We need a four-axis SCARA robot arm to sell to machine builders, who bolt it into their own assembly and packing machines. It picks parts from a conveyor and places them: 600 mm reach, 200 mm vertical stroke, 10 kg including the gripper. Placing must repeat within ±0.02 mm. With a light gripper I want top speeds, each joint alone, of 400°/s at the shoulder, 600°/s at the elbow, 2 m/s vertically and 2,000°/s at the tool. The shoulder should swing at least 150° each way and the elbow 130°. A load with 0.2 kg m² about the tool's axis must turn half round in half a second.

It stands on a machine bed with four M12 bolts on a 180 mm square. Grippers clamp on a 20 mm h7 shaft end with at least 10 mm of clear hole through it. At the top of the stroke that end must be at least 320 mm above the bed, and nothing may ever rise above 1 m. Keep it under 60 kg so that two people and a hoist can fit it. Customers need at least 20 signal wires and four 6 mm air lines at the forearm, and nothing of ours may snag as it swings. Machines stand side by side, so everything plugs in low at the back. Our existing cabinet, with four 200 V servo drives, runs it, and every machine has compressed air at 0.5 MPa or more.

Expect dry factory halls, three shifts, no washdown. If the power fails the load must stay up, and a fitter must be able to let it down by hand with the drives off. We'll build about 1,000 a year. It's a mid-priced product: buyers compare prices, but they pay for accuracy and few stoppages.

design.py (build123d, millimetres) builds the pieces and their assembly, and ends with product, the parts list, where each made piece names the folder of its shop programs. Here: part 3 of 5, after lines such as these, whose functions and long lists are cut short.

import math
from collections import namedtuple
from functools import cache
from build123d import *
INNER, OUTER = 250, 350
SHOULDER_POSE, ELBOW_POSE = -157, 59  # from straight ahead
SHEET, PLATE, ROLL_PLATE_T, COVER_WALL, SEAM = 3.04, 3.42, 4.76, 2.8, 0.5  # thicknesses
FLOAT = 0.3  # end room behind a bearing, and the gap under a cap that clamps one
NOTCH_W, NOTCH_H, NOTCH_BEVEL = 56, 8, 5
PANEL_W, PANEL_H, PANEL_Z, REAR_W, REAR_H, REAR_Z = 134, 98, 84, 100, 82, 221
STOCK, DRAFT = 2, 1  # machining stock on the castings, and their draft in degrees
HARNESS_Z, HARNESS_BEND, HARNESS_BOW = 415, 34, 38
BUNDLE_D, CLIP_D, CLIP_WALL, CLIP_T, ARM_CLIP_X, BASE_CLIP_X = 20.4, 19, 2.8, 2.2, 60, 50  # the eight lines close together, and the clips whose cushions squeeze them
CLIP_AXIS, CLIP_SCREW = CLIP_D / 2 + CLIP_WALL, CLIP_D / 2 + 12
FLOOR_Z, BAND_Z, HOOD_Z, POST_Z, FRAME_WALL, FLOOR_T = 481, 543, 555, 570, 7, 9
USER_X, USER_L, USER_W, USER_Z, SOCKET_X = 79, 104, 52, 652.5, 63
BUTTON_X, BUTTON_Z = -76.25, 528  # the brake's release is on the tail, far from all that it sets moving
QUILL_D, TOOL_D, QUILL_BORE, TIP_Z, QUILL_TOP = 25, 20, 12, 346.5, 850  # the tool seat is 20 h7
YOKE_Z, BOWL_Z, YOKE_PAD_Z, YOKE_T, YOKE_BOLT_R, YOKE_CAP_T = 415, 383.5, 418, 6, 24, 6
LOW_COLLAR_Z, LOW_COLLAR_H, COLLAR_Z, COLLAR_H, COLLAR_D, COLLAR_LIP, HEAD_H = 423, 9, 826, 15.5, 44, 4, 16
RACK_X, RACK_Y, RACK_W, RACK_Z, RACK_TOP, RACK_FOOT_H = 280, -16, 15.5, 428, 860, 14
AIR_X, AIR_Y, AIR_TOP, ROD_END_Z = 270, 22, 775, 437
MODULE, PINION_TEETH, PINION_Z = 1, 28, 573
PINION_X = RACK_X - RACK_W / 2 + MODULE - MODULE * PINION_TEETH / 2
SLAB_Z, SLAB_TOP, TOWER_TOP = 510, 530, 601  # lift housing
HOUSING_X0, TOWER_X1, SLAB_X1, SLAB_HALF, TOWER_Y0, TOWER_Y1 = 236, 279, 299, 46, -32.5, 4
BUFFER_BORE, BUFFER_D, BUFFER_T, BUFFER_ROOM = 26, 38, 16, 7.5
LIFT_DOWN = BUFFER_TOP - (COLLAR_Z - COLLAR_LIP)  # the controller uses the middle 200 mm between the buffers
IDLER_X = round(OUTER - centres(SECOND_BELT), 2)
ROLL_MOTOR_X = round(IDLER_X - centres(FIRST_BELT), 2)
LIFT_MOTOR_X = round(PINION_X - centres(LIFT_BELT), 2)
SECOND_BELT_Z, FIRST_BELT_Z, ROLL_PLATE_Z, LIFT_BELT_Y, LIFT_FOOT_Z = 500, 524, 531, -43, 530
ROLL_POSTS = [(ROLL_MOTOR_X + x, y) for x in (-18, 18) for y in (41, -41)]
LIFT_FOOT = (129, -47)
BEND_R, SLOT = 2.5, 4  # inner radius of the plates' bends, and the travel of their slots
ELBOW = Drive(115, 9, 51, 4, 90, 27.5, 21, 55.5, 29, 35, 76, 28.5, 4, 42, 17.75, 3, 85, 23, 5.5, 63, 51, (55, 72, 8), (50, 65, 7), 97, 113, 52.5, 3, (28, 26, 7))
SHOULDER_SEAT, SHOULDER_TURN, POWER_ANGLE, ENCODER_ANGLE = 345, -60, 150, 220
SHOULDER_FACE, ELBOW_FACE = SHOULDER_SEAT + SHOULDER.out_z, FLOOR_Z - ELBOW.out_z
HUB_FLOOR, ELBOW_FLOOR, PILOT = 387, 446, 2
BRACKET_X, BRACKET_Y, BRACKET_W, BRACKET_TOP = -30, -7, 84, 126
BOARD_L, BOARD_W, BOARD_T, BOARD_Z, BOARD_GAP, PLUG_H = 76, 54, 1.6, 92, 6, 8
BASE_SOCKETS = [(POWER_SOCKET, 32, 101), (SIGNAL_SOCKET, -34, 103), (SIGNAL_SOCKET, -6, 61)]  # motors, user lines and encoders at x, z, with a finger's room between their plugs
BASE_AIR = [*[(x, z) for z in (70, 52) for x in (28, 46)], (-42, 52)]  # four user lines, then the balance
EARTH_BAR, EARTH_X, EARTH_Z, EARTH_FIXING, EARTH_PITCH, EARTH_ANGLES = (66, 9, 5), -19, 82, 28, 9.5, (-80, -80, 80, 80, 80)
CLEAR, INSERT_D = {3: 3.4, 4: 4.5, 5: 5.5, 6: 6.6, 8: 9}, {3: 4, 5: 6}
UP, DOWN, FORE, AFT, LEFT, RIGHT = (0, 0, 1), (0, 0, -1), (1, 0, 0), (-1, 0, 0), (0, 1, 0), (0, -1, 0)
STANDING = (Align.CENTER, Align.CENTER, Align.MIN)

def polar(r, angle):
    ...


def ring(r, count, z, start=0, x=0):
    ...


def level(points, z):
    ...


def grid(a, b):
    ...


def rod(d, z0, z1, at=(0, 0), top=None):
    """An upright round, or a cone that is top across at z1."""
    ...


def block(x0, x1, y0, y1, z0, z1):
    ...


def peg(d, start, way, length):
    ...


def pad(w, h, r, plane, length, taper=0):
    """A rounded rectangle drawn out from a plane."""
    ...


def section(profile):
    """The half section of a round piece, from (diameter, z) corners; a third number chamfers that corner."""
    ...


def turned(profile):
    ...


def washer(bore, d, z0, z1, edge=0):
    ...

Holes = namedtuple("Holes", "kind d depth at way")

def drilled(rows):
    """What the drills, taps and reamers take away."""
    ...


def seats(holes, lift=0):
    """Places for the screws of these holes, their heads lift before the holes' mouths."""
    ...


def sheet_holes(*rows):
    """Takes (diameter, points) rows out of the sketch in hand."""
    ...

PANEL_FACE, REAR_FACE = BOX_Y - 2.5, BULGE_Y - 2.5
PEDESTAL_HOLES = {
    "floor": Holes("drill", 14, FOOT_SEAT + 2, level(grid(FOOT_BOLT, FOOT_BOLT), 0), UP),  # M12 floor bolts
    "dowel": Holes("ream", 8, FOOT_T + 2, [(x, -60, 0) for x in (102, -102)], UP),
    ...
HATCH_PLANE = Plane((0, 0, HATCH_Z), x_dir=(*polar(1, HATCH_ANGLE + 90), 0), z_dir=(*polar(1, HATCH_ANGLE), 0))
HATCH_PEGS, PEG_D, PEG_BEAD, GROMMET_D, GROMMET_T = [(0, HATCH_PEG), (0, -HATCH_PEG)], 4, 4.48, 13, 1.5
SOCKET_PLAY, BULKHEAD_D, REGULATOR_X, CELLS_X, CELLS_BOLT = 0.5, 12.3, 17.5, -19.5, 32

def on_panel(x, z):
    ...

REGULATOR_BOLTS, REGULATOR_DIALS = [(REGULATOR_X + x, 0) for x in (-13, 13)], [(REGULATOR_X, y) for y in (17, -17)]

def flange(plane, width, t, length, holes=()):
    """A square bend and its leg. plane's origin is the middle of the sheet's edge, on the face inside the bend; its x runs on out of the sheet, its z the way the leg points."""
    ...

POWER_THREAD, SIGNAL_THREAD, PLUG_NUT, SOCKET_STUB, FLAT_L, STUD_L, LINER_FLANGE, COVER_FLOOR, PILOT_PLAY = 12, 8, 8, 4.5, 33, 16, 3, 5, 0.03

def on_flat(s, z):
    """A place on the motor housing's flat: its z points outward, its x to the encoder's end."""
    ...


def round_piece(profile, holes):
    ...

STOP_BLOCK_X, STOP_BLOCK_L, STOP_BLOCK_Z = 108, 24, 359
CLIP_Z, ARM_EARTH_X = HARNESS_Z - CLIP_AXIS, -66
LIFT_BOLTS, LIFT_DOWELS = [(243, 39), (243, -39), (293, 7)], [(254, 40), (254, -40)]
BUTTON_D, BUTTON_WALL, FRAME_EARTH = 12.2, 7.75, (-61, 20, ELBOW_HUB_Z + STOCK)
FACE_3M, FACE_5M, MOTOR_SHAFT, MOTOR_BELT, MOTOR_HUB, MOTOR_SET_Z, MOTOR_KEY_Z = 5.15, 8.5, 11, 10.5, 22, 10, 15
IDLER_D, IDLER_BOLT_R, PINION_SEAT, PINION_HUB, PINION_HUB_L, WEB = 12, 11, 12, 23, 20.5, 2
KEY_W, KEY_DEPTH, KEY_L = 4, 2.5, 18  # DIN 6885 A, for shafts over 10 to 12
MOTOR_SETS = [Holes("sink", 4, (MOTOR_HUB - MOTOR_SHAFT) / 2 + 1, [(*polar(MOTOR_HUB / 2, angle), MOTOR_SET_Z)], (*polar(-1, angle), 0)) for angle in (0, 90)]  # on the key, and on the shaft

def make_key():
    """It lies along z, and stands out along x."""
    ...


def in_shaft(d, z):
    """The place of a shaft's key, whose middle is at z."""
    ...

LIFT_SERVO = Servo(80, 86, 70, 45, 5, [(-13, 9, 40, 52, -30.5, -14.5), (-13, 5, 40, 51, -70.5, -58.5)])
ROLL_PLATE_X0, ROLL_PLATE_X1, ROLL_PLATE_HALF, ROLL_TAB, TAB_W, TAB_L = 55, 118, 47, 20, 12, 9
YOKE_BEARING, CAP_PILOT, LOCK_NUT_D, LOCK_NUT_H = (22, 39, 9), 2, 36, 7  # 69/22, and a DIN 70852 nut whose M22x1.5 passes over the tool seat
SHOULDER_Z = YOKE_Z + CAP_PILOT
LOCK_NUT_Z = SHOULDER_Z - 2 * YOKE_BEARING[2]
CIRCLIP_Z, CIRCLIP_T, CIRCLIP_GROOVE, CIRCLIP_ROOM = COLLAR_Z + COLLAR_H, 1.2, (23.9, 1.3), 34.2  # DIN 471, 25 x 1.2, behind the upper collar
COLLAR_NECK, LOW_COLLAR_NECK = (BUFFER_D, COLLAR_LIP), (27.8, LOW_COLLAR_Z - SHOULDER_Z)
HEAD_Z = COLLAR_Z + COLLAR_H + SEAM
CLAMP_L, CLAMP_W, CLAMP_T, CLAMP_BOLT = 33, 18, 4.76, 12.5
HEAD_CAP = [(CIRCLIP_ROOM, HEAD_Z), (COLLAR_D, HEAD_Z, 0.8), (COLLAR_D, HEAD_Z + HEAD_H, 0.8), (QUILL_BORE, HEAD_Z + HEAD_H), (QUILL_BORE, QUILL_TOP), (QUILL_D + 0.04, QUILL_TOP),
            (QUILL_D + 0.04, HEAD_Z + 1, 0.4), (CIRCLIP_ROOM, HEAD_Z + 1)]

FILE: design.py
HEAD_CAP_HOLES = {"clamp": Holes("tap", 3, 4.5, [(x, 0, HEAD_Z + HEAD_H) for x in (CLAMP_BOLT, -CLAMP_BOLT)], DOWN),
                  "set": Holes("tap", 4, 12, [(*polar(COLLAR_D / 2, -75), HEAD_Z + 4)], (*polar(-1, -75), 0))}


def make_head_cap():
    return round_piece(HEAD_CAP, HEAD_CAP_HOLES)


def make_hose_guide():
    with BuildPart() as part:
        with BuildSketch():
            RectangleRounded(CLAMP_L, CLAMP_W, 3)
            sheet_holes((QUILL_BORE - 1, [(0, 0)]), (CLEAR[3], [(CLAMP_BOLT, 0), (-CLAMP_BOLT, 0)]))
        extrude(amount=CLAMP_T)
    return part.part


# ---------------------------------------------------------------- yoke

BOWL_D, BOWL_FOOT, BOWL_STRAIGHT, YOKE_CAP_D, FIN_X, FIN_TOP, SPACER_H = 56, 38, 11, 60, 306, 442, 8
RACK_FOOT_D, JOINT_D, JOINT_TOP, YOKE_STOCK, YOKE_CORE, YOKE_FLOOR = 21, 18, 447, 1, LOCK_NUT_D + 1, LOCK_NUT_Z - LOCK_NUT_H - 2
YOKE_PADS = [((RACK_X, RACK_Y), 24), ((AIR_X, AIR_Y), 20)]
YOKE_HOLES = {"cap": Holes("tap", 4, 8, ring(YOKE_BOLT_R, 6, YOKE_Z, x=OUTER), DOWN),
              "rack": Holes("drill", CLEAR[8], 10, [(RACK_X, RACK_Y, YOKE_PAD_Z)], DOWN),
              "rod": Holes("drill", CLEAR[6], 10, [(AIR_X, AIR_Y, YOKE_PAD_Z)], DOWN)}


@cache
def yoke_casting():
    under, quill = YOKE_Z - YOKE_T, Pos(OUTER, 0)
    with BuildPart() as bowl:
        with BuildSketch(Plane.XZ):
            with BuildLine():
                Polyline((BOWL_FOOT / 2 - 3, BOWL_Z), (0, BOWL_Z), (0, YOKE_Z + YOKE_STOCK), (BOWL_D / 2, YOKE_Z + YOKE_STOCK), (BOWL_D / 2, YOKE_Z - BOWL_STRAIGHT))
                TangentArc((BOWL_D / 2, YOKE_Z - BOWL_STRAIGHT), (BOWL_FOOT / 2 - 3, BOWL_Z), tangent=(0, -1))
            make_face()
        revolve(axis=Axis.Z)
        add(turned([(0, BOWL_Z + 9), (7, BOWL_Z + 9), (11, BOWL_Z + 15), (11, YOKE_Z + YOKE_STOCK), (0, YOKE_Z + YOKE_STOCK)]).moved(Pos(YOKE_BOLT_R, 0)))  # boss of the front screw
    with BuildPart() as part:
        with BuildSketch(Plane.XY.offset(under)) as plate:
            Polygon((OUTER, 20), (AIR_X - 11, AIR_Y + 12.5), (AIR_X - 11, AIR_Y - 6), (RACK_X - 14, RACK_Y - 13.5), (OUTER, -22), align=None)
            fillet([v for v in plate.vertices() if v.X < FIN_X], 10)
        extrude(amount=YOKE_T)
        add(bowl.part.moved(quill))
        add([rod(d, YOKE_Z, YOKE_PAD_Z + YOKE_STOCK, p) for p, d in YOKE_PADS])
        add(turned([(0, YOKE_Z), (13, YOKE_Z), (7.5, YOKE_Z + 13), (5, FIN_TOP), (0, FIN_TOP)]).moved(Pos(FIN_X, 0)))  # pin that hoses are tied to
        with BuildSketch(Plane.XZ):
            Polygon((OUTER - 18, under), (FIN_X - 8, under), (OUTER - 18, under - 11), align=None)
        extrude(amount=6, both=True)
        add([rod(YOKE_CORE, YOKE_FLOOR, YOKE_Z + 2, (OUTER, 0)), rod(TOOL_D + 1.5, BOWL_Z, YOKE_Z, (OUTER, 0))], mode=Mode.SUBTRACT)
    return part.part


def make_yoke():
    with BuildPart() as part:
        add(yoke_casting())
        add([rod(YOKE_CAP_D + 1, YOKE_Z, YOKE_Z + 2, (OUTER, 0)), rod(YOKE_BEARING[1], LOCK_NUT_Z, YOKE_Z, (OUTER, 0))], mode=Mode.SUBTRACT)
        add([rod(d + 1, YOKE_PAD_Z, YOKE_PAD_Z + 2, p) for p, d in YOKE_PADS], mode=Mode.SUBTRACT)
        add(drilled(YOKE_HOLES.values()), mode=Mode.SUBTRACT)
    return part.part


# The cap centres on the upper bearing and bears on its outer ring only, so that the pair is clamped whatever its width
YOKE_CAP_BORE = LOW_COLLAR_NECK[0] + 1.2
YOKE_CAP = [(YOKE_BEARING[1] + 0.06, YOKE_Z + FLOAT, 0.3), (YOKE_CAP_D, YOKE_Z + FLOAT, 0.4), (YOKE_CAP_D, YOKE_Z + YOKE_CAP_T, 0.8), (YOKE_CAP_BORE, YOKE_Z + YOKE_CAP_T),
            (YOKE_CAP_BORE, SHOULDER_Z + 0.7), (YOKE_BEARING[1] - 4, SHOULDER_Z + 0.7), (YOKE_BEARING[1] - 4, SHOULDER_Z), (YOKE_BEARING[1] + 0.06, SHOULDER_Z)]
YOKE_CAP_HOLES = {"yoke": Holes("drill", CLEAR[4], YOKE_CAP_T + 1, ring(YOKE_BOLT_R, 6, YOKE_Z + YOKE_CAP_T), DOWN)}


def make_yoke_cap():
    return round_piece(YOKE_CAP, YOKE_CAP_HOLES)


def make_lock_nut():
    with BuildPart() as part:
        revolve(section([(YOKE_BEARING[0], -LOCK_NUT_H), (LOCK_NUT_D, -LOCK_NUT_H), (LOCK_NUT_D, -1.5), (YOKE_BEARING[0] + 6, 0), (YOKE_BEARING[0], 0)]), Axis.Z)
        with PolarLocations(LOCK_NUT_D / 2, 4):
            Box(4.6, 5.5, 20, mode=Mode.SUBTRACT)
    return part.part


RACK_FOOT = [(CLEAR[8], YOKE_PAD_Z), (RACK_FOOT_D, YOKE_PAD_Z, 0.5), (RACK_FOOT_D, YOKE_PAD_Z + RACK_FOOT_H, 0.5), (CLEAR[8], YOKE_PAD_Z + RACK_FOOT_H)]
RACK_FIT = RACK_W + 0.06


def make_rack_foot():
    with BuildPart() as part:
        revolve(section(RACK_FOOT), Axis.Z)
        add(block(-RACK_FIT / 2, RACK_FIT / 2, -20, 20, RACK_Z, RACK_Z + 10), mode=Mode.SUBTRACT)
    return part.part


# ---------------------------------------------------------------- lift

PRESSURE, RACK_BEVEL = math.radians(20), 2
RACK_GAPS = [PINION_Z + k * math.pi * MODULE for k in range(-14, 91)]
RACK_HOLES = {"foot": Holes("tap", 8, 14, [(0, 0, RACK_Z)], UP)}


def make_rack():
    """The teeth face the elbow. Back, flanks and foot are ground true after hardening."""
    pitch_x, slope = MODULE - RACK_W / 2, math.tan(PRESSURE)
    half = lambda x: math.pi * MODULE / 4 + (pitch_x - x) * slope
    with BuildPart() as part:
        add(block(-RACK_W / 2, RACK_W / 2, -RACK_W / 2, RACK_W / 2, RACK_Z, RACK_TOP))
        chamfer(part.edges().filter_by(Axis.Z).group_by(Axis.X)[-1], RACK_BEVEL)
        with BuildSketch(Plane.XZ):
            gaps = [(x, z + side * half(x)) for z in RACK_GAPS for side in (-1, 1) for x in (pitch_x + 1.25 * MODULE, pitch_x - 1.2 * MODULE)[::side]]
            Polygon((-RACK_W, RACK_GAPS[-1]), (-RACK_W, RACK_GAPS[0]), *gaps, align=None)
        extrude(amount=RACK_W, both=True, mode=Mode.SUBTRACT)
        add(drilled(RACK_HOLES.values()), mode=Mode.SUBTRACT)
    return part.part


# The pinion's z = 0 is the lift housing's outer face, and it points to the pulley.
NEAR_BEARING, FAR_BEARING, PINION_W = (20, 32, 7), (12, 24, 6), 16  # 6804 and 6901
PINION_MID, PINION_END, PINION_KEY_Z = TOWER_Y0 - RACK_Y, PINION_HUB_L - FLOAT, 10
PINION_FAR = PINION_MID - PINION_W / 2 - 2
PINION_SHAFT_HOLES = {"end": Holes("tap", 5, 10.5, [(0, 0, PINION_END)], DOWN)}


def pinion_profile(stock=0.0):
    far, near, seat, tip = FAR_BEARING[0] + 0.01 + stock, NEAR_BEARING[0] + 0.01 + stock, PINION_SEAT - 0.02 + stock, MODULE * (PINION_TEETH + 2)
    low, high, end = PINION_MID - PINION_W / 2, PINION_MID + PINION_W / 2, PINION_FAR - FAR_BEARING[2]
    return [(0, end), (far, end, 0.4), (far, PINION_FAR), (15, PINION_FAR), (15, low), (tip, low), (tip, high), (23, high), (23, -NEAR_BEARING[2]), (near, -NEAR_BEARING[2]),
            (near, -0.2, 0.4), (seat, -0.2), (seat, PINION_END, 0.4), (0, PINION_END)]


def tooth_gap():
    """The room between two involute teeth, about +x."""
    r = MODULE * PINION_TEETH / 2
    base, root = r * math.cos(PRESSURE), r - 1.25 * MODULE
    involute = lambda a: math.tan(a) - a
    half = lambda at: math.degrees(math.pi * MODULE / (4 * r) - involute(PRESSURE) + involute(math.acos(min(base / at, 1))))
    with BuildSketch() as gap:
        with BuildLine():
            for side in (1, -1):
                ThreePointArc(*[polar(at, side * half(at)) for at in (base, r, r + 1.1 * MODULE)])
            Polyline(polar(base, half(base)), polar(root, half(base)), polar(root, -half(base)), polar(base, -half(base)))
            Line(*[polar(r + 1.1 * MODULE, side * half(r + 1.1 * MODULE)) for side in (1, -1)])
        make_face()
    return gap.sketch


def make_pinion_shaft():
    gap = tooth_gap()
    with BuildPart() as part:
        add(round_piece(pinion_profile(), PINION_SHAFT_HOLES))
        with BuildSketch(Plane.XY.offset(PINION_MID)):
            with PolarLocations(0, PINION_TEETH, 180 / PINION_TEETH):
                add(gap)
        extrude(amount=PINION_W / 2, both=True, mode=Mode.SUBTRACT)
        add(make_key().moved(in_shaft(PINION_SEAT, PINION_KEY_Z)), mode=Mode.SUBTRACT)
    return part.part


CHANNEL_W, CHANNEL_X, PINION_BORE_END = 16.6, RACK_X - RACK_W / 2 - 1, 20
# The rack's guide floats on four shoulder screws. Their springs press its roller on the rack's back with 427 N, against 138 N that part the teeth at peak thrust and 152 N with which the swinging
# arm flings the rack outward, so both flanks of the teeth stay in touch, whatever their run-out and wear. Two set screws in a steel bridge under the screws' heads stand behind the guide's ears,
# set by a feeler at the mesh's tightest place: in a crash the teeth part by that gap and no more
GUIDE_X, GUIDE_T, GUIDE_W, GUIDE_L, GUIDE_FLOOR = TOWER_X1 + 0.5, 12, 32, 58, RACK_X + RACK_W / 2 + 0.2
GUIDE_BOLTS, GUIDE_PIN = [(RACK_Y + y, PINION_Z + z) for y, z in grid(12, 22)], (5, 35)  # the shoulder's diameter and length
BRIDGE_W, BRIDGE_L, BRIDGE_T, BACKSTOP_Y, BACKSTOP_L, BACKSTOP_GAP = 40, 60, 4.76, 11, 20, 0.2
BRIDGE_X = TOWER_X1 + GUIDE_PIN[1] - BRIDGE_T
SPRING_D, SPRING_WIRE, SPRING_COILS, SPRING_FREE, SPRING_L = 8.5, 1.5, 6, 22, round(BRIDGE_X - GUIDE_X - GUIDE_T, 2)
ROLLER, ROLLER_PIN_L, ROLLER_WINDOW, EAR_L, EAR_X = (5, 16, 12), 30, (23, 12.2, 3.2), 16, 301  # track roller NATR 5; its window's length, width and corner
ROLLER_X = RACK_X + RACK_W / 2 + ROLLER[1] / 2
PLATE_BOLTS = [(PINION_X + x, PINION_Z + z) for x, z in (polar(23, a) for a in (80, 140, 220, 280))]
AIR_Z, AIR_SEAT_D, AIR_BOLT_R, AIR_SINK, FITTING_WAY = SLAB_Z + 6, 32, 12, 2.5, 20  # the cylinder stands on its front face in a pocket
AIR_BOLTS = [(AIR_X + x, AIR_Y + y) for x, y, _ in ring(AIR_BOLT_R, 4, 0, 45)]
DOWEL_SLOT = (7, 5, 7)  # one dowel places the housing in a reamed hole; the other clocks it in a slot that points at the first: length, width, depth
LIFT_HOUSING_HOLES = {
    "frame": Holes("tap", 6, 15.5, level(LIFT_BOLTS, SLAB_Z), UP),
    "dowel": Holes("ream", 5, 7, level(LIFT_DOWELS[:1], SLAB_Z), UP),
    "rod": Holes("drill", 12, AIR_Z - SLAB_Z + 1, [(AIR_X, AIR_Y, SLAB_Z)], UP),
    "cylinder sink": Holes("sink", 8.5, AIR_SINK, level(AIR_BOLTS, SLAB_Z), UP),
    "cylinder": Holes("drill", CLEAR[4], AIR_Z - SLAB_Z - AIR_SINK + 1, level(AIR_BOLTS, SLAB_Z + AIR_SINK), UP),
    "plate": Holes("tap", 4, 8, [(x, TOWER_Y0, z) for x, z in PLATE_BOLTS], LEFT),
    "guide": Holes("tap", 4, 9.5, [(TOWER_X1, y, z) for y, z in GUIDE_BOLTS], AFT),
    "grease": Holes("tap", 6, 14, [(PINION_X, RACK_Y, TOWER_TOP)], DOWN),  # onto the pinion's teeth, which carry it to the rack and its guide
}


def make_lift_housing():
    face = (PINION_X, TOWER_Y0, PINION_Z)
    with BuildPart() as part:
        add(pad(SLAB_X1 - HOUSING_X0, 2 * SLAB_HALF, 3, Plane(((HOUSING_X0 + SLAB_X1) / 2, 0, SLAB_Z)), SLAB_TOP - SLAB_Z))
        add(block(HOUSING_X0, TOWER_X1, TOWER_Y0, TOWER_Y1, SLAB_TOP, TOWER_TOP))
        add(block(CHANNEL_X, SLAB_X1, RACK_Y - CHANNEL_W / 2, RACK_Y + CHANNEL_W / 2, SLAB_Z, TOWER_TOP), mode=Mode.SUBTRACT)
        add([peg(NEAR_BEARING[1], face, LEFT, -PINION_FAR - 0.5), peg(FAR_BEARING[1], face, LEFT, FAR_BEARING[2] - PINION_FAR + FLOAT), peg(PINION_BORE_END, face, LEFT, 40)], mode=Mode.SUBTRACT)
        add([rod(AIR_SEAT_D, AIR_Z, SLAB_TOP, (AIR_X, AIR_Y)), block(HOUSING_X0, AIR_X, AIR_Y - FITTING_WAY / 2, AIR_Y + FITTING_WAY / 2, AIR_Z, SLAB_TOP)], mode=Mode.SUBTRACT)
        add(drilled(LIFT_HOUSING_HOLES.values()), mode=Mode.SUBTRACT)
        with BuildSketch(Plane((*LIFT_DOWELS[1], SLAB_Z))):
            SlotOverall(*DOWEL_SLOT[:2], rotation=90)
        extrude(amount=DOWEL_SLOT[2], mode=Mode.SUBTRACT)
    return part.part


GUIDE_HOLES = {"screws": Holes("drill", GUIDE_PIN[0] + 0.1, GUIDE_T + 1, [(GUIDE_X + GUIDE_T, y, z) for y, z in GUIDE_BOLTS], AFT),
               "roller": Holes("ream", ROLLER[0], GUIDE_W + 1, [(ROLLER_X, RACK_Y - GUIDE_W / 2, PINION_Z)], LEFT)}


def make_rack_guide():
    """Its flanks keep the yoke from turning; its floor stays clear of the rack, which runs on the roller."""
    y0, y1 = RACK_Y - GUIDE_W / 2, RACK_Y + GUIDE_W / 2
    with BuildPart() as part:
        add([block(GUIDE_X, x, y0, y1, PINION_Z - long / 2, PINION_Z + long / 2) for x, long in ((GUIDE_X + GUIDE_T, GUIDE_L), (EAR_X, EAR_L))])
        add(block(GUIDE_X, GUIDE_FLOOR, RACK_Y - RACK_FIT / 2, RACK_Y + RACK_FIT / 2, RACK_Z, RACK_TOP), mode=Mode.SUBTRACT)
        add(pad(*ROLLER_WINDOW, Plane((GUIDE_X, RACK_Y, PINION_Z), x_dir=UP, z_dir=FORE), EAR_X - GUIDE_X), mode=Mode.SUBTRACT)
        add(drilled(GUIDE_HOLES.values()), mode=Mode.SUBTRACT)
    return part.part


BRIDGE_TAPS = Holes("tap", 4, 6.5, [(y, 0, BRIDGE_T) for y in (BACKSTOP_Y, -BACKSTOP_Y)], DOWN)


def make_guide_bridge():
    with BuildPart() as part:
        with BuildSketch():
            RectangleRounded(BRIDGE_W, BRIDGE_L, 4)
            sheet_holes((GUIDE_PIN[0] + 0.3, [(y - RACK_Y, z - PINION_Z) for y, z in GUIDE_BOLTS]))
        extrude(amount=BRIDGE_T)
        add(drilled([BRIDGE_TAPS]), mode=Mode.SUBTRACT)
    return part.part


def make_guide_spring():
    return round_piece([(SPRING_D - 2 * SPRING_WIRE, 0), (SPRING_D, 0), (SPRING_D, SPRING_L), (SPRING_D - 2 * SPRING_WIRE, SPRING_L)], {})


# The lift plate is seen from the belt: x along the arm, y up, and z = 0 against the housing.
LIFT_PLATE_X0, LIFT_PLATE_X1, FOOT_W, FOOT_L, STEP_X, LIFT_PLATE_LOW, RELIEF = 121, 282, 16, 18, 214, 532, 3.5
FOOT_EDGE = LIFT_FOOT_Z + PLATE + BEND_R
LIFT_TENSION = (STEP_X + BEND_R, LIFT_PLATE_LOW + TAB_L / 2, -8)
MOTOR_BOLTS = [(LIFT_MOTOR_X + x, PINION_Z + y) for x, y, _ in ring(LIFT_SERVO.bolt_r, 4, 0, 45)]
LIFT_PLATE_HOLES = {"tension": Holes("tap", 4, 5, [LIFT_TENSION], FORE), "motor": Holes("drill", CLEAR[5], 4, level(MOTOR_BOLTS, 0), UP)}

def lift_plate_flat():
    top, low, tab = PINION_Z + LIFT_SERVO.size / 2 + 1, LIFT_PLATE_LOW, LIFT_PLATE_LOW + TAB_L
    with BuildSketch() as flat:
        Polygon((LIFT_PLATE_X0, FOOT_EDGE), (LIFT_PLATE_X0 + FOOT_W + RELIEF, FOOT_EDGE), (LIFT_PLATE_X0 + FOOT_W + RELIEF, low), (STEP_X, low), (STEP_X, tab + RELIEF), (LIFT_PLATE_X1, tab + RELIEF),
                (LIFT_PLATE_X1, TOWER_TOP + 1), (HOUSING_X0, TOWER_TOP + 1), (STEP_X - 8, top), (LIFT_PLATE_X0, top), align=None)
        fillet([v for v in flat.vertices() if v.Y > PINION_Z or v.X > PINION_X], 4)
        sheet_holes((LIFT_SERVO.pilot + 0.2, [(LIFT_MOTOR_X, PINION_Z)]))
        with Locations((PINION_X, PINION_Z)):
            SlotOverall(27 + SLOT, 27, mode=Mode.SUBTRACT)
        with Locations(*PLATE_BOLTS):
            SlotOverall(CLEAR[4] + SLOT, CLEAR[4], mode=Mode.SUBTRACT)
    return flat.sketch


def make_lift_plate():
    with BuildPart() as part:
        extrude(lift_plate_flat(), PLATE)
        add(flange(Plane((LIFT_PLATE_X0 + FOOT_W / 2, FOOT_EDGE, PLATE), x_dir=RIGHT, z_dir=UP), FOOT_W, PLATE, FOOT_L))
        add(flange(Plane((STEP_X, LIFT_TENSION[1], 0), x_dir=FORE, z_dir=DOWN), TAB_L, PLATE, TAB_L + 4))
        with BuildSketch(Plane((LIFT_FOOT[0], LIFT_FOOT_Z, TOWER_Y0 - LIFT_FOOT[1]), x_dir=FORE, z_dir=LEFT)):
            SlotOverall(CLEAR[5] + SLOT, CLEAR[5])
        extrude(amount=PLATE, mode=Mode.SUBTRACT)
        add(drilled(LIFT_PLATE_HOLES.values()), mode=Mode.SUBTRACT)
    return part.part


TUBE_D, AIR_BORE, AIR_CAP_D, AIR_CAP_H, ROD_D = 26.5, 25, 31.5, 15, 10
AIR_FRONT, AIR_STROKE, PISTON_H = 14, 230, 8  # the front cap's height; the stroke has the buffers' room at each end of the lift's
BORE_Z, PORT_Z = AIR_Z + AIR_FRONT, AIR_Z + AIR_FRONT / 2
BORE_TOP, PISTON_Z = BORE_Z + AIR_STROKE + PISTON_H, BORE_Z + BUFFER_ROOM - LIFT_DOWN
BREATHER_D, BREATHER_BORE, BREATHER_H, CAP_FLAT = 10, 7.5, 1.2, 1.8
PORT_D, PORT_PITCH, PORT_R, PORT_DEPTH, FITTING_H, VENT_ANGLE = 9.73, 0.907, 13.5, 7, 19, 115  # G1/8
CYLINDER_TAPS = Holes("sink", 4, 8, ring(AIR_BOLT_R, 4, AIR_Z, 45), UP)


def make_cylinder_body():
    """A round cylinder with the short caps of a compact one: 29 longer than its stroke."""
    cap = AIR_TOP - AIR_CAP_H
    with BuildPart() as part:
        revolve(section([(ROD_D + 0.1, AIR_Z), (AIR_CAP_D, AIR_Z, 0.5), (AIR_CAP_D, BORE_Z, 0.8), (TUBE_D, BORE_Z), (TUBE_D, cap), (AIR_CAP_D, cap, 0.8), (AIR_CAP_D, AIR_TOP, 0.8),
                         (0, AIR_TOP), (0, BORE_TOP), (AIR_BORE, BORE_TOP), (AIR_BORE, BORE_Z), (ROD_D + 0.1, BORE_Z)]), Axis.Z)
        for turn in (VENT_ANGLE, VENT_ANGLE + 90):  # the vent's face and a spanner flat
            with Locations(Rot(0, 0, turn) * Pos(AIR_CAP_D / 2, 0, cap + AIR_CAP_H / 2)):
                Box(2 * CAP_FLAT, 20, AIR_CAP_H, mode=Mode.SUBTRACT)
        vent = Plane((*polar(AIR_CAP_D / 2 - CAP_FLAT, VENT_ANGLE), cap + AIR_CAP_H / 2), z_dir=(*polar(1, VENT_ANGLE), 0))
        add(washer(BREATHER_BORE, BREATHER_D, 0, BREATHER_H).moved(Location(vent)))
        add(peg(2, (*polar(9, VENT_ANGLE), BORE_TOP + 2), vent.z_dir, 6), mode=Mode.SUBTRACT)
        add([block(-AIR_CAP_D, -PORT_R, -10, 10, AIR_Z, BORE_Z), peg(PORT_D, (-PORT_R, 0, PORT_Z), FORE, PORT_DEPTH)], mode=Mode.SUBTRACT)
        add([rod(4, PORT_Z, BORE_Z, (-8, 0)), rod(4, BORE_TOP, BORE_TOP + 3.5, polar(9, VENT_ANGLE))], mode=Mode.SUBTRACT)  # ways from the port and the vent to the bore
        add(drilled([CYLINDER_TAPS]), mode=Mode.SUBTRACT)
    return part.part


def make_cylinder_rod():
    piston = [(ROD_D, PISTON_Z), (AIR_BORE - 0.1, PISTON_Z, 0.5), (AIR_BORE - 0.1, PISTON_Z + PISTON_H, 0.5), (0, PISTON_Z + PISTON_H)]
    return turned([(0, ROD_END_Z), (8, ROD_END_Z, 0.6), (8, JOINT_TOP + 1), (ROD_D, JOINT_TOP + 1), *piston])


def hexagon(across, z0, z1):
    with BuildPart() as part:
        with BuildSketch(Plane.XY.offset(z0)):
            RegularPolygon(across / 2, 6, major_radius=False)
        extrude(amount=z1 - z0)
    return part.part


def make_floating_joint():
    with BuildPart() as part:
        revolve(section([(0, YOKE_PAD_Z), (JOINT_D, YOKE_PAD_Z, 0.8), (JOINT_D, YOKE_PAD_Z + 16, 0.8), (12.5, YOKE_PAD_Z + 16), (12.5, JOINT_TOP - 4), (0, JOINT_TOP - 4)]), Axis.Z)
        add(hexagon(12, JOINT_TOP - 4, JOINT_TOP))
        add([rod(6, YOKE_PAD_Z, YOKE_PAD_Z + 10), rod(8, ROD_END_Z - 2, JOINT_TOP)], mode=Mode.SUBTRACT)
    return part.part


# ---------------------------------------------------------------- standard parts

HEADS = {"ISO4762": {3: (5.5, 3), 4: (7, 4), 5: (8.5, 5), 6: (10, 6), 8: (13, 8)}, "ISO7380": {3: (5.7, 1.65), 4: (7.6, 2.2), 5: (9.5, 2.75), 6: (10.5, 3.3), 8: (14, 4.4)}}
NUTS, SOCKETS = {4: (7, 3.2), 5: (8, 4.7), 6: (10, 5.2)}, {3: 2.5, 4: 3, 5: 4, 6: 5, 8: 6}


def standard(name, shape):
    shape.label = name
    return shape


@cache
def screw(d, length, kind="ISO4762"):
    with BuildPart() as part:
        add(turned([(0, -length), (d, -length, 0.12 * d), (d, 0), (0, 0)]))
        if kind == "ISO4017":
            add(hexagon(NUTS[d][0], 0, 0.7 * d))
        elif kind == "ISO4026":
            add(hexagon(d / 2, -d / 2, 0), mode=Mode.SUBTRACT)
        else:
            (across, h), low = HEADS[kind][d], kind == "ISO7380"
            add(turned([(0, 0), (across, 0), (across, h * (0.2 if low else 0.9)), (across * (0.55 if low else 0.9), h), (0, h)]))
            add(hexagon(SOCKETS[d] * (0.8 if low else 1), h * 0.45, h), mode=Mode.SUBTRACT)
    return standard(f"{kind} M{d}x{length}", part.part)


def button(d, length):
    return screw(d, length, "ISO7380")


def nut(d):
    with BuildPart() as part:
        add(hexagon(NUTS[d][0], 0, NUTS[d][1]))
        add(rod(d, 0, 10), mode=Mode.SUBTRACT)
    return standard(f"ISO4032 M{d}", part.part)


def insert(d, length):
    return standard(f"INSERT M{d}x{length}", washer(d, d + 1, -length, 0))


def dowel(d, length):
    return standard(f"ISO2338 {d}x{length}", turned([(0, 0), (d, 0, 0.5), (d, length, 0.5), (0, length)]))


def inner_ring(size):
    return washer(size[0], size[0] + (3.8 if size[1] - size[0] < 15 else 6), 0, size[2])


def outer_ring(size, flange_size=None):
    bore = size[0] + (4.3 if size[1] - size[0] < 15 else 6.5)
    lip = [(flange_size[0], 0), (flange_size[0], flange_size[1]), (size[1], flange_size[1])] if flange_size else [(size[1], 0, 0.3)]
    return turned([(bore, 0), *lip, (size[1], size[2], 0.3), (bore, size[2])])


def make_shoulder_screw():
    d, length = GUIDE_PIN
    with BuildPart() as part:
        add(turned([(0, -8), (4, -8, 0.5), (4, 0), (d - 0.02, 0), (d - 0.02, length), (9, length), (9, length + 4, 0.4), (0, length + 4)]))
        add(hexagon(2.5, length + 1.5, length + 4), mode=Mode.SUBTRACT)
    return part.part


def make_grease_nipple():
    with BuildPart() as part:
        add(turned([(0, -5.5), (6, -5.5, 0.5), (6, 3), (4.5, 4), (4.5, 6), (6.5, 7.5), (6.5, 8.5), (4, 10.5), (0, 10.5)]))
        add(hexagon(7, 0, 3))
    return part.part


def make_circlip():
    r = CIRCLIP_GROOVE[0] / 2
    with BuildPart() as part:
        with BuildSketch():
            with Locations((0, 0.6)):
                Circle(r + 2.4)
            with Locations((0, -r)):  # lugs
                Rectangle(12.2, 8)
            Circle(r + 4.4, mode=Mode.INTERSECT)
            Circle(r, mode=Mode.SUBTRACT)
            Rectangle(4.2, 2 * r, align=(Align.CENTER, Align.MAX), mode=Mode.SUBTRACT)
            sheet_holes((2, [(x, -r - 1.8) for x in (4.1, -4.1)]))
        extrude(amount=CIRCLIP_T)
    return part.part


def make_hatch_grommet():
    bore, hole, length = PEG_D - 0.15, PEDESTAL_HOLES["hatch"].d - 0.05, 6.8
    return turned([(bore, 0), (GROMMET_D, 0, 0.4), (GROMMET_D, GROMMET_T), (hole, GROMMET_T), (hole, length, 0.5), (bore, length, 0.8)])


def make_clip():
    """A cushioned clamp: the bundle runs along y above the origin, the screw is at +x."""
    with BuildPart() as part:
        with BuildSketch(Plane.XZ):
            with Locations((0, CLIP_AXIS)):
                Circle(CLIP_AXIS)
            Rectangle(CLIP_SCREW + 7, CLIP_T, align=Align.MIN)
            with Locations((0, CLIP_AXIS)):
                Circle(CLIP_D / 2, mode=Mode.SUBTRACT)
        extrude(amount=7.5, both=True)
        add(rod(6.4, 0, CLIP_T, (CLIP_SCREW, 0)), mode=Mode.SUBTRACT)
    return part.part


SOCKET_FLANGE, SOCKET_BACK, BULKHEAD_BACK, HAND_BACK, HAND_THREAD = 2.5, 26, 16, 10, 16
USER_PLUG, USER_MOUTH = (HAND_THREAD, 19, 36), (11, 0, -33.5)  # thread, diameter and length of the user lead's straight plug; where it sits on the hand connector's elbow


def make_socket(kind, hand=False):
    """A square-flange circular connector, on the panel's face. The one for the hand has a dust cap, and takes a plug from behind."""
    rim, mouth = SOCKET_FLANGE + 0.8, kind.barrel - 5
    front = [(31, rim), (31, 14.6, 0.8), (0, 14.6)] if hand else [(kind.barrel, rim), (kind.barrel, 16, 0.6), (mouth, 16), (mouth, 6), (0, 6)]
    end = -HAND_BACK - 1 - PLUG_NUT
    back = [(0, end), (HAND_THREAD, end, 0.5), (HAND_THREAD, -HAND_BACK), (kind.back, -HAND_BACK, 1)] if hand else [(0, -SOCKET_BACK), (kind.back, -SOCKET_BACK, 1)]
    with BuildPart() as part:
        revolve(section([*back, (kind.back, rim), *front]), Axis.Z)
        add(pad(kind.flange, kind.flange, 3.5, Plane.XY, SOCKET_FLANGE))
        add([rod(CLEAR[3], 0, SOCKET_FLANGE, p) for p in grid(kind.bolt, kind.bolt)], mode=Mode.SUBTRACT)
        if not hand:
            add([block(-1.2, 1.2, mouth / 2 - 1.5, mouth / 2 + 0.5, 6, 15), *[rod(1.6, 6, 13, p) for p in ring(0.3 * mouth, 10, 0)]])  # key and pins
    return part.part


def make_hand_elbow():
    """It stays on the hand connector, so that the lead's own plug is straight and passes the elbow's liner and its bush."""
    (x, _, z), d = USER_MOUTH, USER_PLUG[1]
    with BuildPart() as part:
        add(turned([(0, z - d / 2), (d, z - d / 2, 1), (d, -HAND_BACK - 1, 0.5), (0, -HAND_BACK - 1)]))
        add([peg(HAND_THREAD + 1, (0, 0, z), FORE, x - 1), peg(HAND_THREAD, (0, 0, z), FORE, x + PLUG_NUT)])
        add(rod(HAND_THREAD, -HAND_BACK - 1 - PLUG_NUT, 0), mode=Mode.SUBTRACT)
    return part.part


POWER_PLUG, SIGNAL_PLUG, POWER_MOUTH = (POWER_THREAD, 16, 30), (SIGNAL_THREAD, 11, 24), (10, 0, 12)  # thread, diameter and length; where the plug sits on the angled socket


def make_power_socket():
    x, _, z = POWER_MOUTH
    with BuildPart() as part:
        add([rod(POWER_THREAD, -SOCKET_STUB, 0), hexagon(15, 0, 3), turned([(0, 3), (14.5, 3), (14.5, z + 7.5, 1), (0, z + 7.5)])])
        add([peg(13.5, (0, 0, z), FORE, x - 1), peg(POWER_THREAD, (0, 0, z), FORE, x + PLUG_NUT)])
    return part.part


def make_plug(thread, d, length):
    return turned([(thread, 0), (d, 0, 0.5), (d, 0.7 * length), (0.6 * d, length), (0, length), (0, PLUG_NUT), (thread, PLUG_NUT)])


def make_bulkhead():
    with BuildPart() as part:
        add([hexagon(14, 0, 3.5), rod(12, -BULKHEAD_BACK + 3, 0), rod(9.5, -BULKHEAD_BACK, 6.5)])
        add(rod(6, -BULKHEAD_BACK, 7), mode=Mode.SUBTRACT)
    return part.part


def make_panel_nut(d, across, h):
    with BuildPart() as part:
        add(hexagon(across, -h, 0))
        add(rod(d, -h, 0), mode=Mode.SUBTRACT)
    return part.part


def make_port_fitting():
    with BuildPart() as part:
        add([rod(PORT_D, -6, 0), hexagon(13, 0, 5), rod(11.8, 5, FITTING_H)])
        add([rod(4.5, -6, 2), rod(6, 2, FITTING_H)], mode=Mode.SUBTRACT)
    return part.part


def make_harness_tie():
    """Round the liner's half neck, and round the harness on the open side."""
    (outer, bore, _), strap, width = ELBOW.liner, 1.3, 4.8
    taut = BUNDLE_D - bore / 2 - 0.3
    loop = lambda grow: Wire([Edge.make_three_point_arc((0, outer / 2 + grow), (x, 0), (0, -outer / 2 - grow)) for x in (-outer / 2 - grow, taut + grow)])
    with BuildPart() as part:
        extrude(Face(loop(strap), [loop(0)]), width / 2, UP, both=True)
        add(block(-outer / 2 - 5.6, -outer / 2 - 0.5, -4, 4, -width / 2 - 1, width / 2 + 1))
    return part.part


BUTTON_BACK = 15


def make_button_body():
    return turned([(0, -BUTTON_BACK), (10, -BUTTON_BACK), (10, -12), (12, -12), (12, 0), (14, 0), (14, 1.5, 0.8), (9.2, 1.5), (9.2, -2.6), (0, -2.6)])


def make_button_cap():
    return turned([(0, -1), (9, -1), (9, 1.8, 0.25), (0, 1.8)])


REGULATOR_DEPTH, REGULATOR_PORTS = 30, [(REGULATOR_X + x, -23) for x in (9, -9)]  # in, out


def make_regulator():
    """Behind the rear cover, which its knob and gauge pass."""
    with BuildPart() as part:
        add(pad(36, 68, 4, Plane((REGULATOR_X, 0, 0)), -REGULATOR_DEPTH))
        add([rod(26, 0, 9, REGULATOR_DIALS[0]), rod(24, 0, 18, REGULATOR_DIALS[1], 22)])
        add([rod(4, -7, 0, p) for p in REGULATOR_BOLTS] + [rod(6, -REGULATOR_DEPTH, 12 - REGULATOR_DEPTH, p) for p in REGULATOR_PORTS], mode=Mode.SUBTRACT)
    return part.part


TERMINAL_T, TERMINAL_WIRE = 0.8, (10, 0, 2.5)


def make_ring_terminal():
    with BuildPart() as part:
        add([rod(8.5, 0, TERMINAL_T), block(0, 9, -1.7, 1.7, 0, TERMINAL_T), peg(4.9, (7.8, 0, 2.5), FORE, 10.5)])
        add([rod(4.3, 0, 1), peg(2.5, (9, 0, 2.5), FORE, 10)], mode=Mode.SUBTRACT)
    return part.part


EARTH_WAYS = Holes("sink", 4, EARTH_BAR[2], [((k - 2) * EARTH_PITCH, 0, EARTH_BAR[2]) for k in range(len(EARTH_ANGLES))], DOWN)


def make_earth_bar():
    with BuildPart() as part:
        Box(*EARTH_BAR, align=STANDING)
        add([*drilled([EARTH_WAYS]), *[rod(CLEAR[4], 0, EARTH_BAR[2], (x, 0)) for x in (EARTH_FIXING, -EARTH_FIXING)]], mode=Mode.SUBTRACT)
    return part.part


CELL_D, CELL_L, CELL_Z, CELL_YS = 14.5, 50.5, 8.8, (8, -8)  # IEC 60086 size AA


def make_cell_holder():
    with BuildPart() as part:
        add([pad(56, 33, 1.5, Plane.XY, CELL_Z + 2.6), pad(2 * CELLS_BOLT + 6, 9, 3, Plane.XY, 2)])
        add([peg(CELL_D + 0.1, (-CELL_L / 2, y, CELL_Z), FORE, CELL_L) for y in CELL_YS], mode=Mode.SUBTRACT)
        add([rod(CLEAR[3], 0, 2, (x, 0)) for x in (CELLS_BOLT, -CELLS_BOLT)], mode=Mode.SUBTRACT)
    return part.part


def make_cell():
    return turned([(0, 0), (CELL_D, 0, 0.4), (CELL_D, CELL_L - 1.2, 0.4), (5, CELL_L - 1.2), (5, CELL_L), (0, CELL_L)])


# ---------------------------------------------------------------- where things stand

INNER_AT = Rot(0, 0, SHOULDER_POSE - 90)
OUTER_AT = INNER_AT * Pos(INNER, 0, 0) * Rot(0, 0, ELBOW_POSE)
FRAMES = {"base": Pos(), "shoulder rotor": Pos(), "inner arm": INNER_AT,
          **dict.fromkeys(["outer arm", "elbow rotor", "yoke", "pinion", "rack roller", "lift rotor", "quill", "spline nut", "idler", "roll rotor", "release button"], OUTER_AT)}
HERE, FLIP = Pos(), Rot(180, 0, 0)
J1, J2 = Pos(0, 0, SHOULDER_SEAT) * Rot(0, 0, SHOULDER_TURN), Pos(0, 0, FLOOR_Z) * FLIP
ON_QUILL, ON_IDLER, ON_RACK, ON_AIR = Pos(OUTER, 0), Pos(IDLER_X, 0), Pos(RACK_X, RACK_Y), Pos(AIR_X, AIR_Y)
across = lambda x, y, z: Location(Plane((x, y, z), x_dir=FORE, z_dir=RIGHT))  # an axis across the arm, pointing to the lift belt
PANEL_AT, REAR_AT = (Location(Plane((0, y, z), x_dir=AFT, z_dir=LEFT)) for y, z in ((PANEL_FACE, PANEL_Z), (REAR_FACE, REAR_Z)))
BRACKET_AT = Location(Plane((BRACKET_X, BRACKET_Y, 0), x_dir=RIGHT, z_dir=AFT))
BOARD_AT, CELLS_AT = BRACKET_AT * Pos(0, BOARD_Z, SHEET + BOARD_GAP), REAR_AT * Pos(CELLS_X, 0) * FLIP * Rot(0, 0, 90)
BASE_CLIP_AT, ARM_CLIP_AT = Pos(BASE_CLIP_X, 0, NOTCH_H) * Rot(0, 0, 180), Pos(ARM_CLIP_X, 0, CLIP_Z) * Rot(0, 0, 90)
SOCKETS_AT = [PANEL_AT * Pos(*on_panel(x, z), SHEET) for _, x, z in BASE_SOCKETS]
BASE_AIR_AT = [PANEL_AT * Pos(on_panel(*p)) for p in BASE_AIR]
EARTH_BAR_AT = across(EARTH_X, PANEL_FACE, EARTH_Z)
EARTH_AT = [EARTH_BAR_AT * Pos(p) * Rot(0, 0, angle) for p, angle in zip(EARTH_WAYS.at, EARTH_ANGLES)]
STOP_BLOCK_AT = Pos(STOP_BLOCK_X, 0, STOP_BLOCK_Z)
ARM_EARTH_AT, FRAME_EARTH_AT, HATCH_AT = Pos(ARM_EARTH_X, 0, HUB_FLOOR + STOCK) * Rot(0, 0, 90), Pos(FRAME_EARTH) * Rot(0, 0, -95), Location(HATCH_PLANE)
USER_AT, HAND_AT, BUTTON_AT = Pos(USER_X, 0, USER_Z), Pos(SOCKET_X, 0, USER_Z + SHEET), Location(Plane((BUTTON_X, 0, BUTTON_Z), x_dir=UP, z_dir=AFT))
USER_PLUG_AT = HAND_AT * Location(Plane(USER_MOUTH, z_dir=FORE))
power_plug_at = lambda s: on_flat(s, s.socket_z) * Location(Plane(POWER_MOUTH, z_dir=FORE))
signal_plug_at = lambda s: Pos(*s.signal_at, s.cover_z - 1) * FLIP
terminal_at = lambda s: on_flat(s, s.stud_z) * Rot(0, 0, 90)
stud_at = lambda s: on_flat(s, s.stud_z) * Pos(0, 0, STUD_L + s.stator_d / 2 - s.flat_r)  # its flat point bears on the stator's iron
ROLL_MOTOR_AT, ROLL_PULLEY_AT = (Pos(ROLL_MOTOR_X, 0, z) * FLIP for z in (ROLL_PLATE_Z + ROLL_PLATE_T, FIRST_BELT_Z))
LIFT_MOTOR_AT, LIFT_PULLEY_AT = (across(LIFT_MOTOR_X, y, PINION_Z) for y in (TOWER_Y0, LIFT_BELT_Y))
PINION_AT, LIFT_PLATE_AT = across(PINION_X, TOWER_Y0, PINION_Z), across(0, TOWER_Y0, 0)
SET_SCREWS_AT = [at * Pos(0, 0, tip + 4 - MOTOR_HUB / 2) for holes, tip in zip(MOTOR_SETS, (MOTOR_SHAFT / 2 + KEY_W - KEY_DEPTH, MOTOR_SHAFT / 2)) for at in seats(holes)]
GUIDE_AT = [Location(Plane((TOWER_X1, y, z), z_dir=FORE)) for y, z in GUIDE_BOLTS]
BRIDGE_AT = Location(Plane((BRIDGE_X, RACK_Y, PINION_Z), x_dir=LEFT, z_dir=FORE))
ROLLER_AT, TIE_AT = across(ROLLER_X, RACK_Y, PINION_Z), J2 * Pos(0, 0, ELBOW.cover_z - LINER_FLANGE - 4.3)
POST_FACE = ROLL_POSTS[0][0] - 6.12  # where the roll motor's tension screw bears


def world(body, point):
    return [round(c, 3) for c in (FRAMES[body] * Pos(*point)).position]


def heading(body, way):
    return [round(c, 4) for c in (FRAMES[body] * Pos(*way)).position - FRAMES[body].position]


# ---------------------------------------------------------------- harness

# The middle of the bundle. It is clamped at mid travel by the tie over the elbow, by the clip in the inner arm and by the clip on the bottom plate, and twists between them:
# over 385 mm and a sideways bow at the elbow (370 degrees a metre), over 510 mm and a slack loop at the shoulder (325). Its lines are torsion rated, for 450 degrees a metre.
# The eight lines lie close, seven round the user lead, so that tie and clips grip them all; they fill 47% of the elbow's liner. They are drawn without their twist
TIE_X, TIE_Z, BREAKOUT_Z, BASE_CLIP_Z = (BUNDLE_D - ELBOW.liner[1]) / 2, TIE_AT.position.Z, 601, NOTCH_H + CLIP_AXIS
LANES = {"motors": polar(6.5, -60), "encoders": polar(7.5, 45), "user": polar(0.8, 117), "balance": polar(7.2, -1), "earth": polar(9.2, -29),
         **{k: polar(7.2, angle) for k, angle in enumerate((143, 192, 91, 241))}}  # by number, the user's tubes
BUNDLE = {"outer arm": [(TIE_X, 0, TIE_Z - 2), (TIE_X, 0, TIE_Z - 20)],
          "inner arm": [(INNER, 0, ELBOW_FACE), *level([(INNER, 0), (INNER - 42, HARNESS_BOW), (112, HARNESS_BOW), (ARM_CLIP_X + 25, 0), (0, 0)], HARNESS_Z), (0, 0, SHOULDER_FACE)],
          "base": [(0, 0, 200), (0, 0, 135), (5, -55, 75), (BASE_CLIP_X, -56, BASE_CLIP_Z), (BASE_CLIP_X, 7, BASE_CLIP_Z)]}


def rounded(corners, radius):
    """Points and headings along a line whose corners are rounded."""
    corners = [Vector(c) for c in corners]
    stops = [(corners[0], corners[1] - corners[0])]
    for a, b, c in zip(corners, corners[1:], corners[2:]):
        u, v = (b - a).normalized(), (c - b).normalized()
        half = math.radians(u.get_angle(v)) / 2
        stops += [(b - u * radius * math.tan(half), u), (b + (v - u).normalized() * radius * (1 / math.cos(half) - 1), u + v), (b + v * radius * math.tan(half), v)]
    return [(p, way.normalized()) for p, way in [*stops, (corners[-1], corners[-1] - corners[-2])]]


def bent(body, d, *corners):
    return [[body, world(body, p), heading(body, way)] for p, way in rounded(corners, 3.1 * d)]


def bundled(lane):
    """One line's way along the bundle. lane: its place beside the middle at the tie, which turns with each bend."""
    offset, last, through = Vector(heading("outer arm", (*lane, 0))), Vector(DOWN), []
    for body, corners in BUNDLE.items():
        for p, way in rounded(corners, HARNESS_BEND):
            way = Vector(heading(body, way))
            if last.get_angle(way) > 0.1:
                offset = offset.rotate(Axis((0, 0, 0), last.cross(way)), last.get_angle(way))
            through.append([body, world("base", Vector(world(body, p)) + offset), heading("base", way)])
            last = way
    return through


def cable(d, finish, through):
    return {"d": d, "finish": finish, "through": through}


def lead(body, d, finish, *corners):
    return cable(d, finish, bent(body, d, *corners))


def at_tie(lane, z):
    return TIE_X + LANES[lane][0], LANES[lane][1], z


def from_clip(d, lane, run, *corners):
    """From the base's clip on: the line turns off at run."""
    x, y, z = bundled(LANES[lane])[-1][1]
    return bent("base", d, (x, y + 1, z), (x, run, z), *corners)


def harness(d, finish, lane, upper, turn, run, lower):
    """One line of the bundle. upper: its corners under the hood; turn: the height of its corner over the tie; run and lower: its way from the base's clip."""
    return cable(d, finish, bent("outer arm", d, *upper, at_tie(lane, turn), at_tie(lane, TIE_Z - 1)) + bundled(LANES[lane]) + from_clip(d, lane, run, *lower))
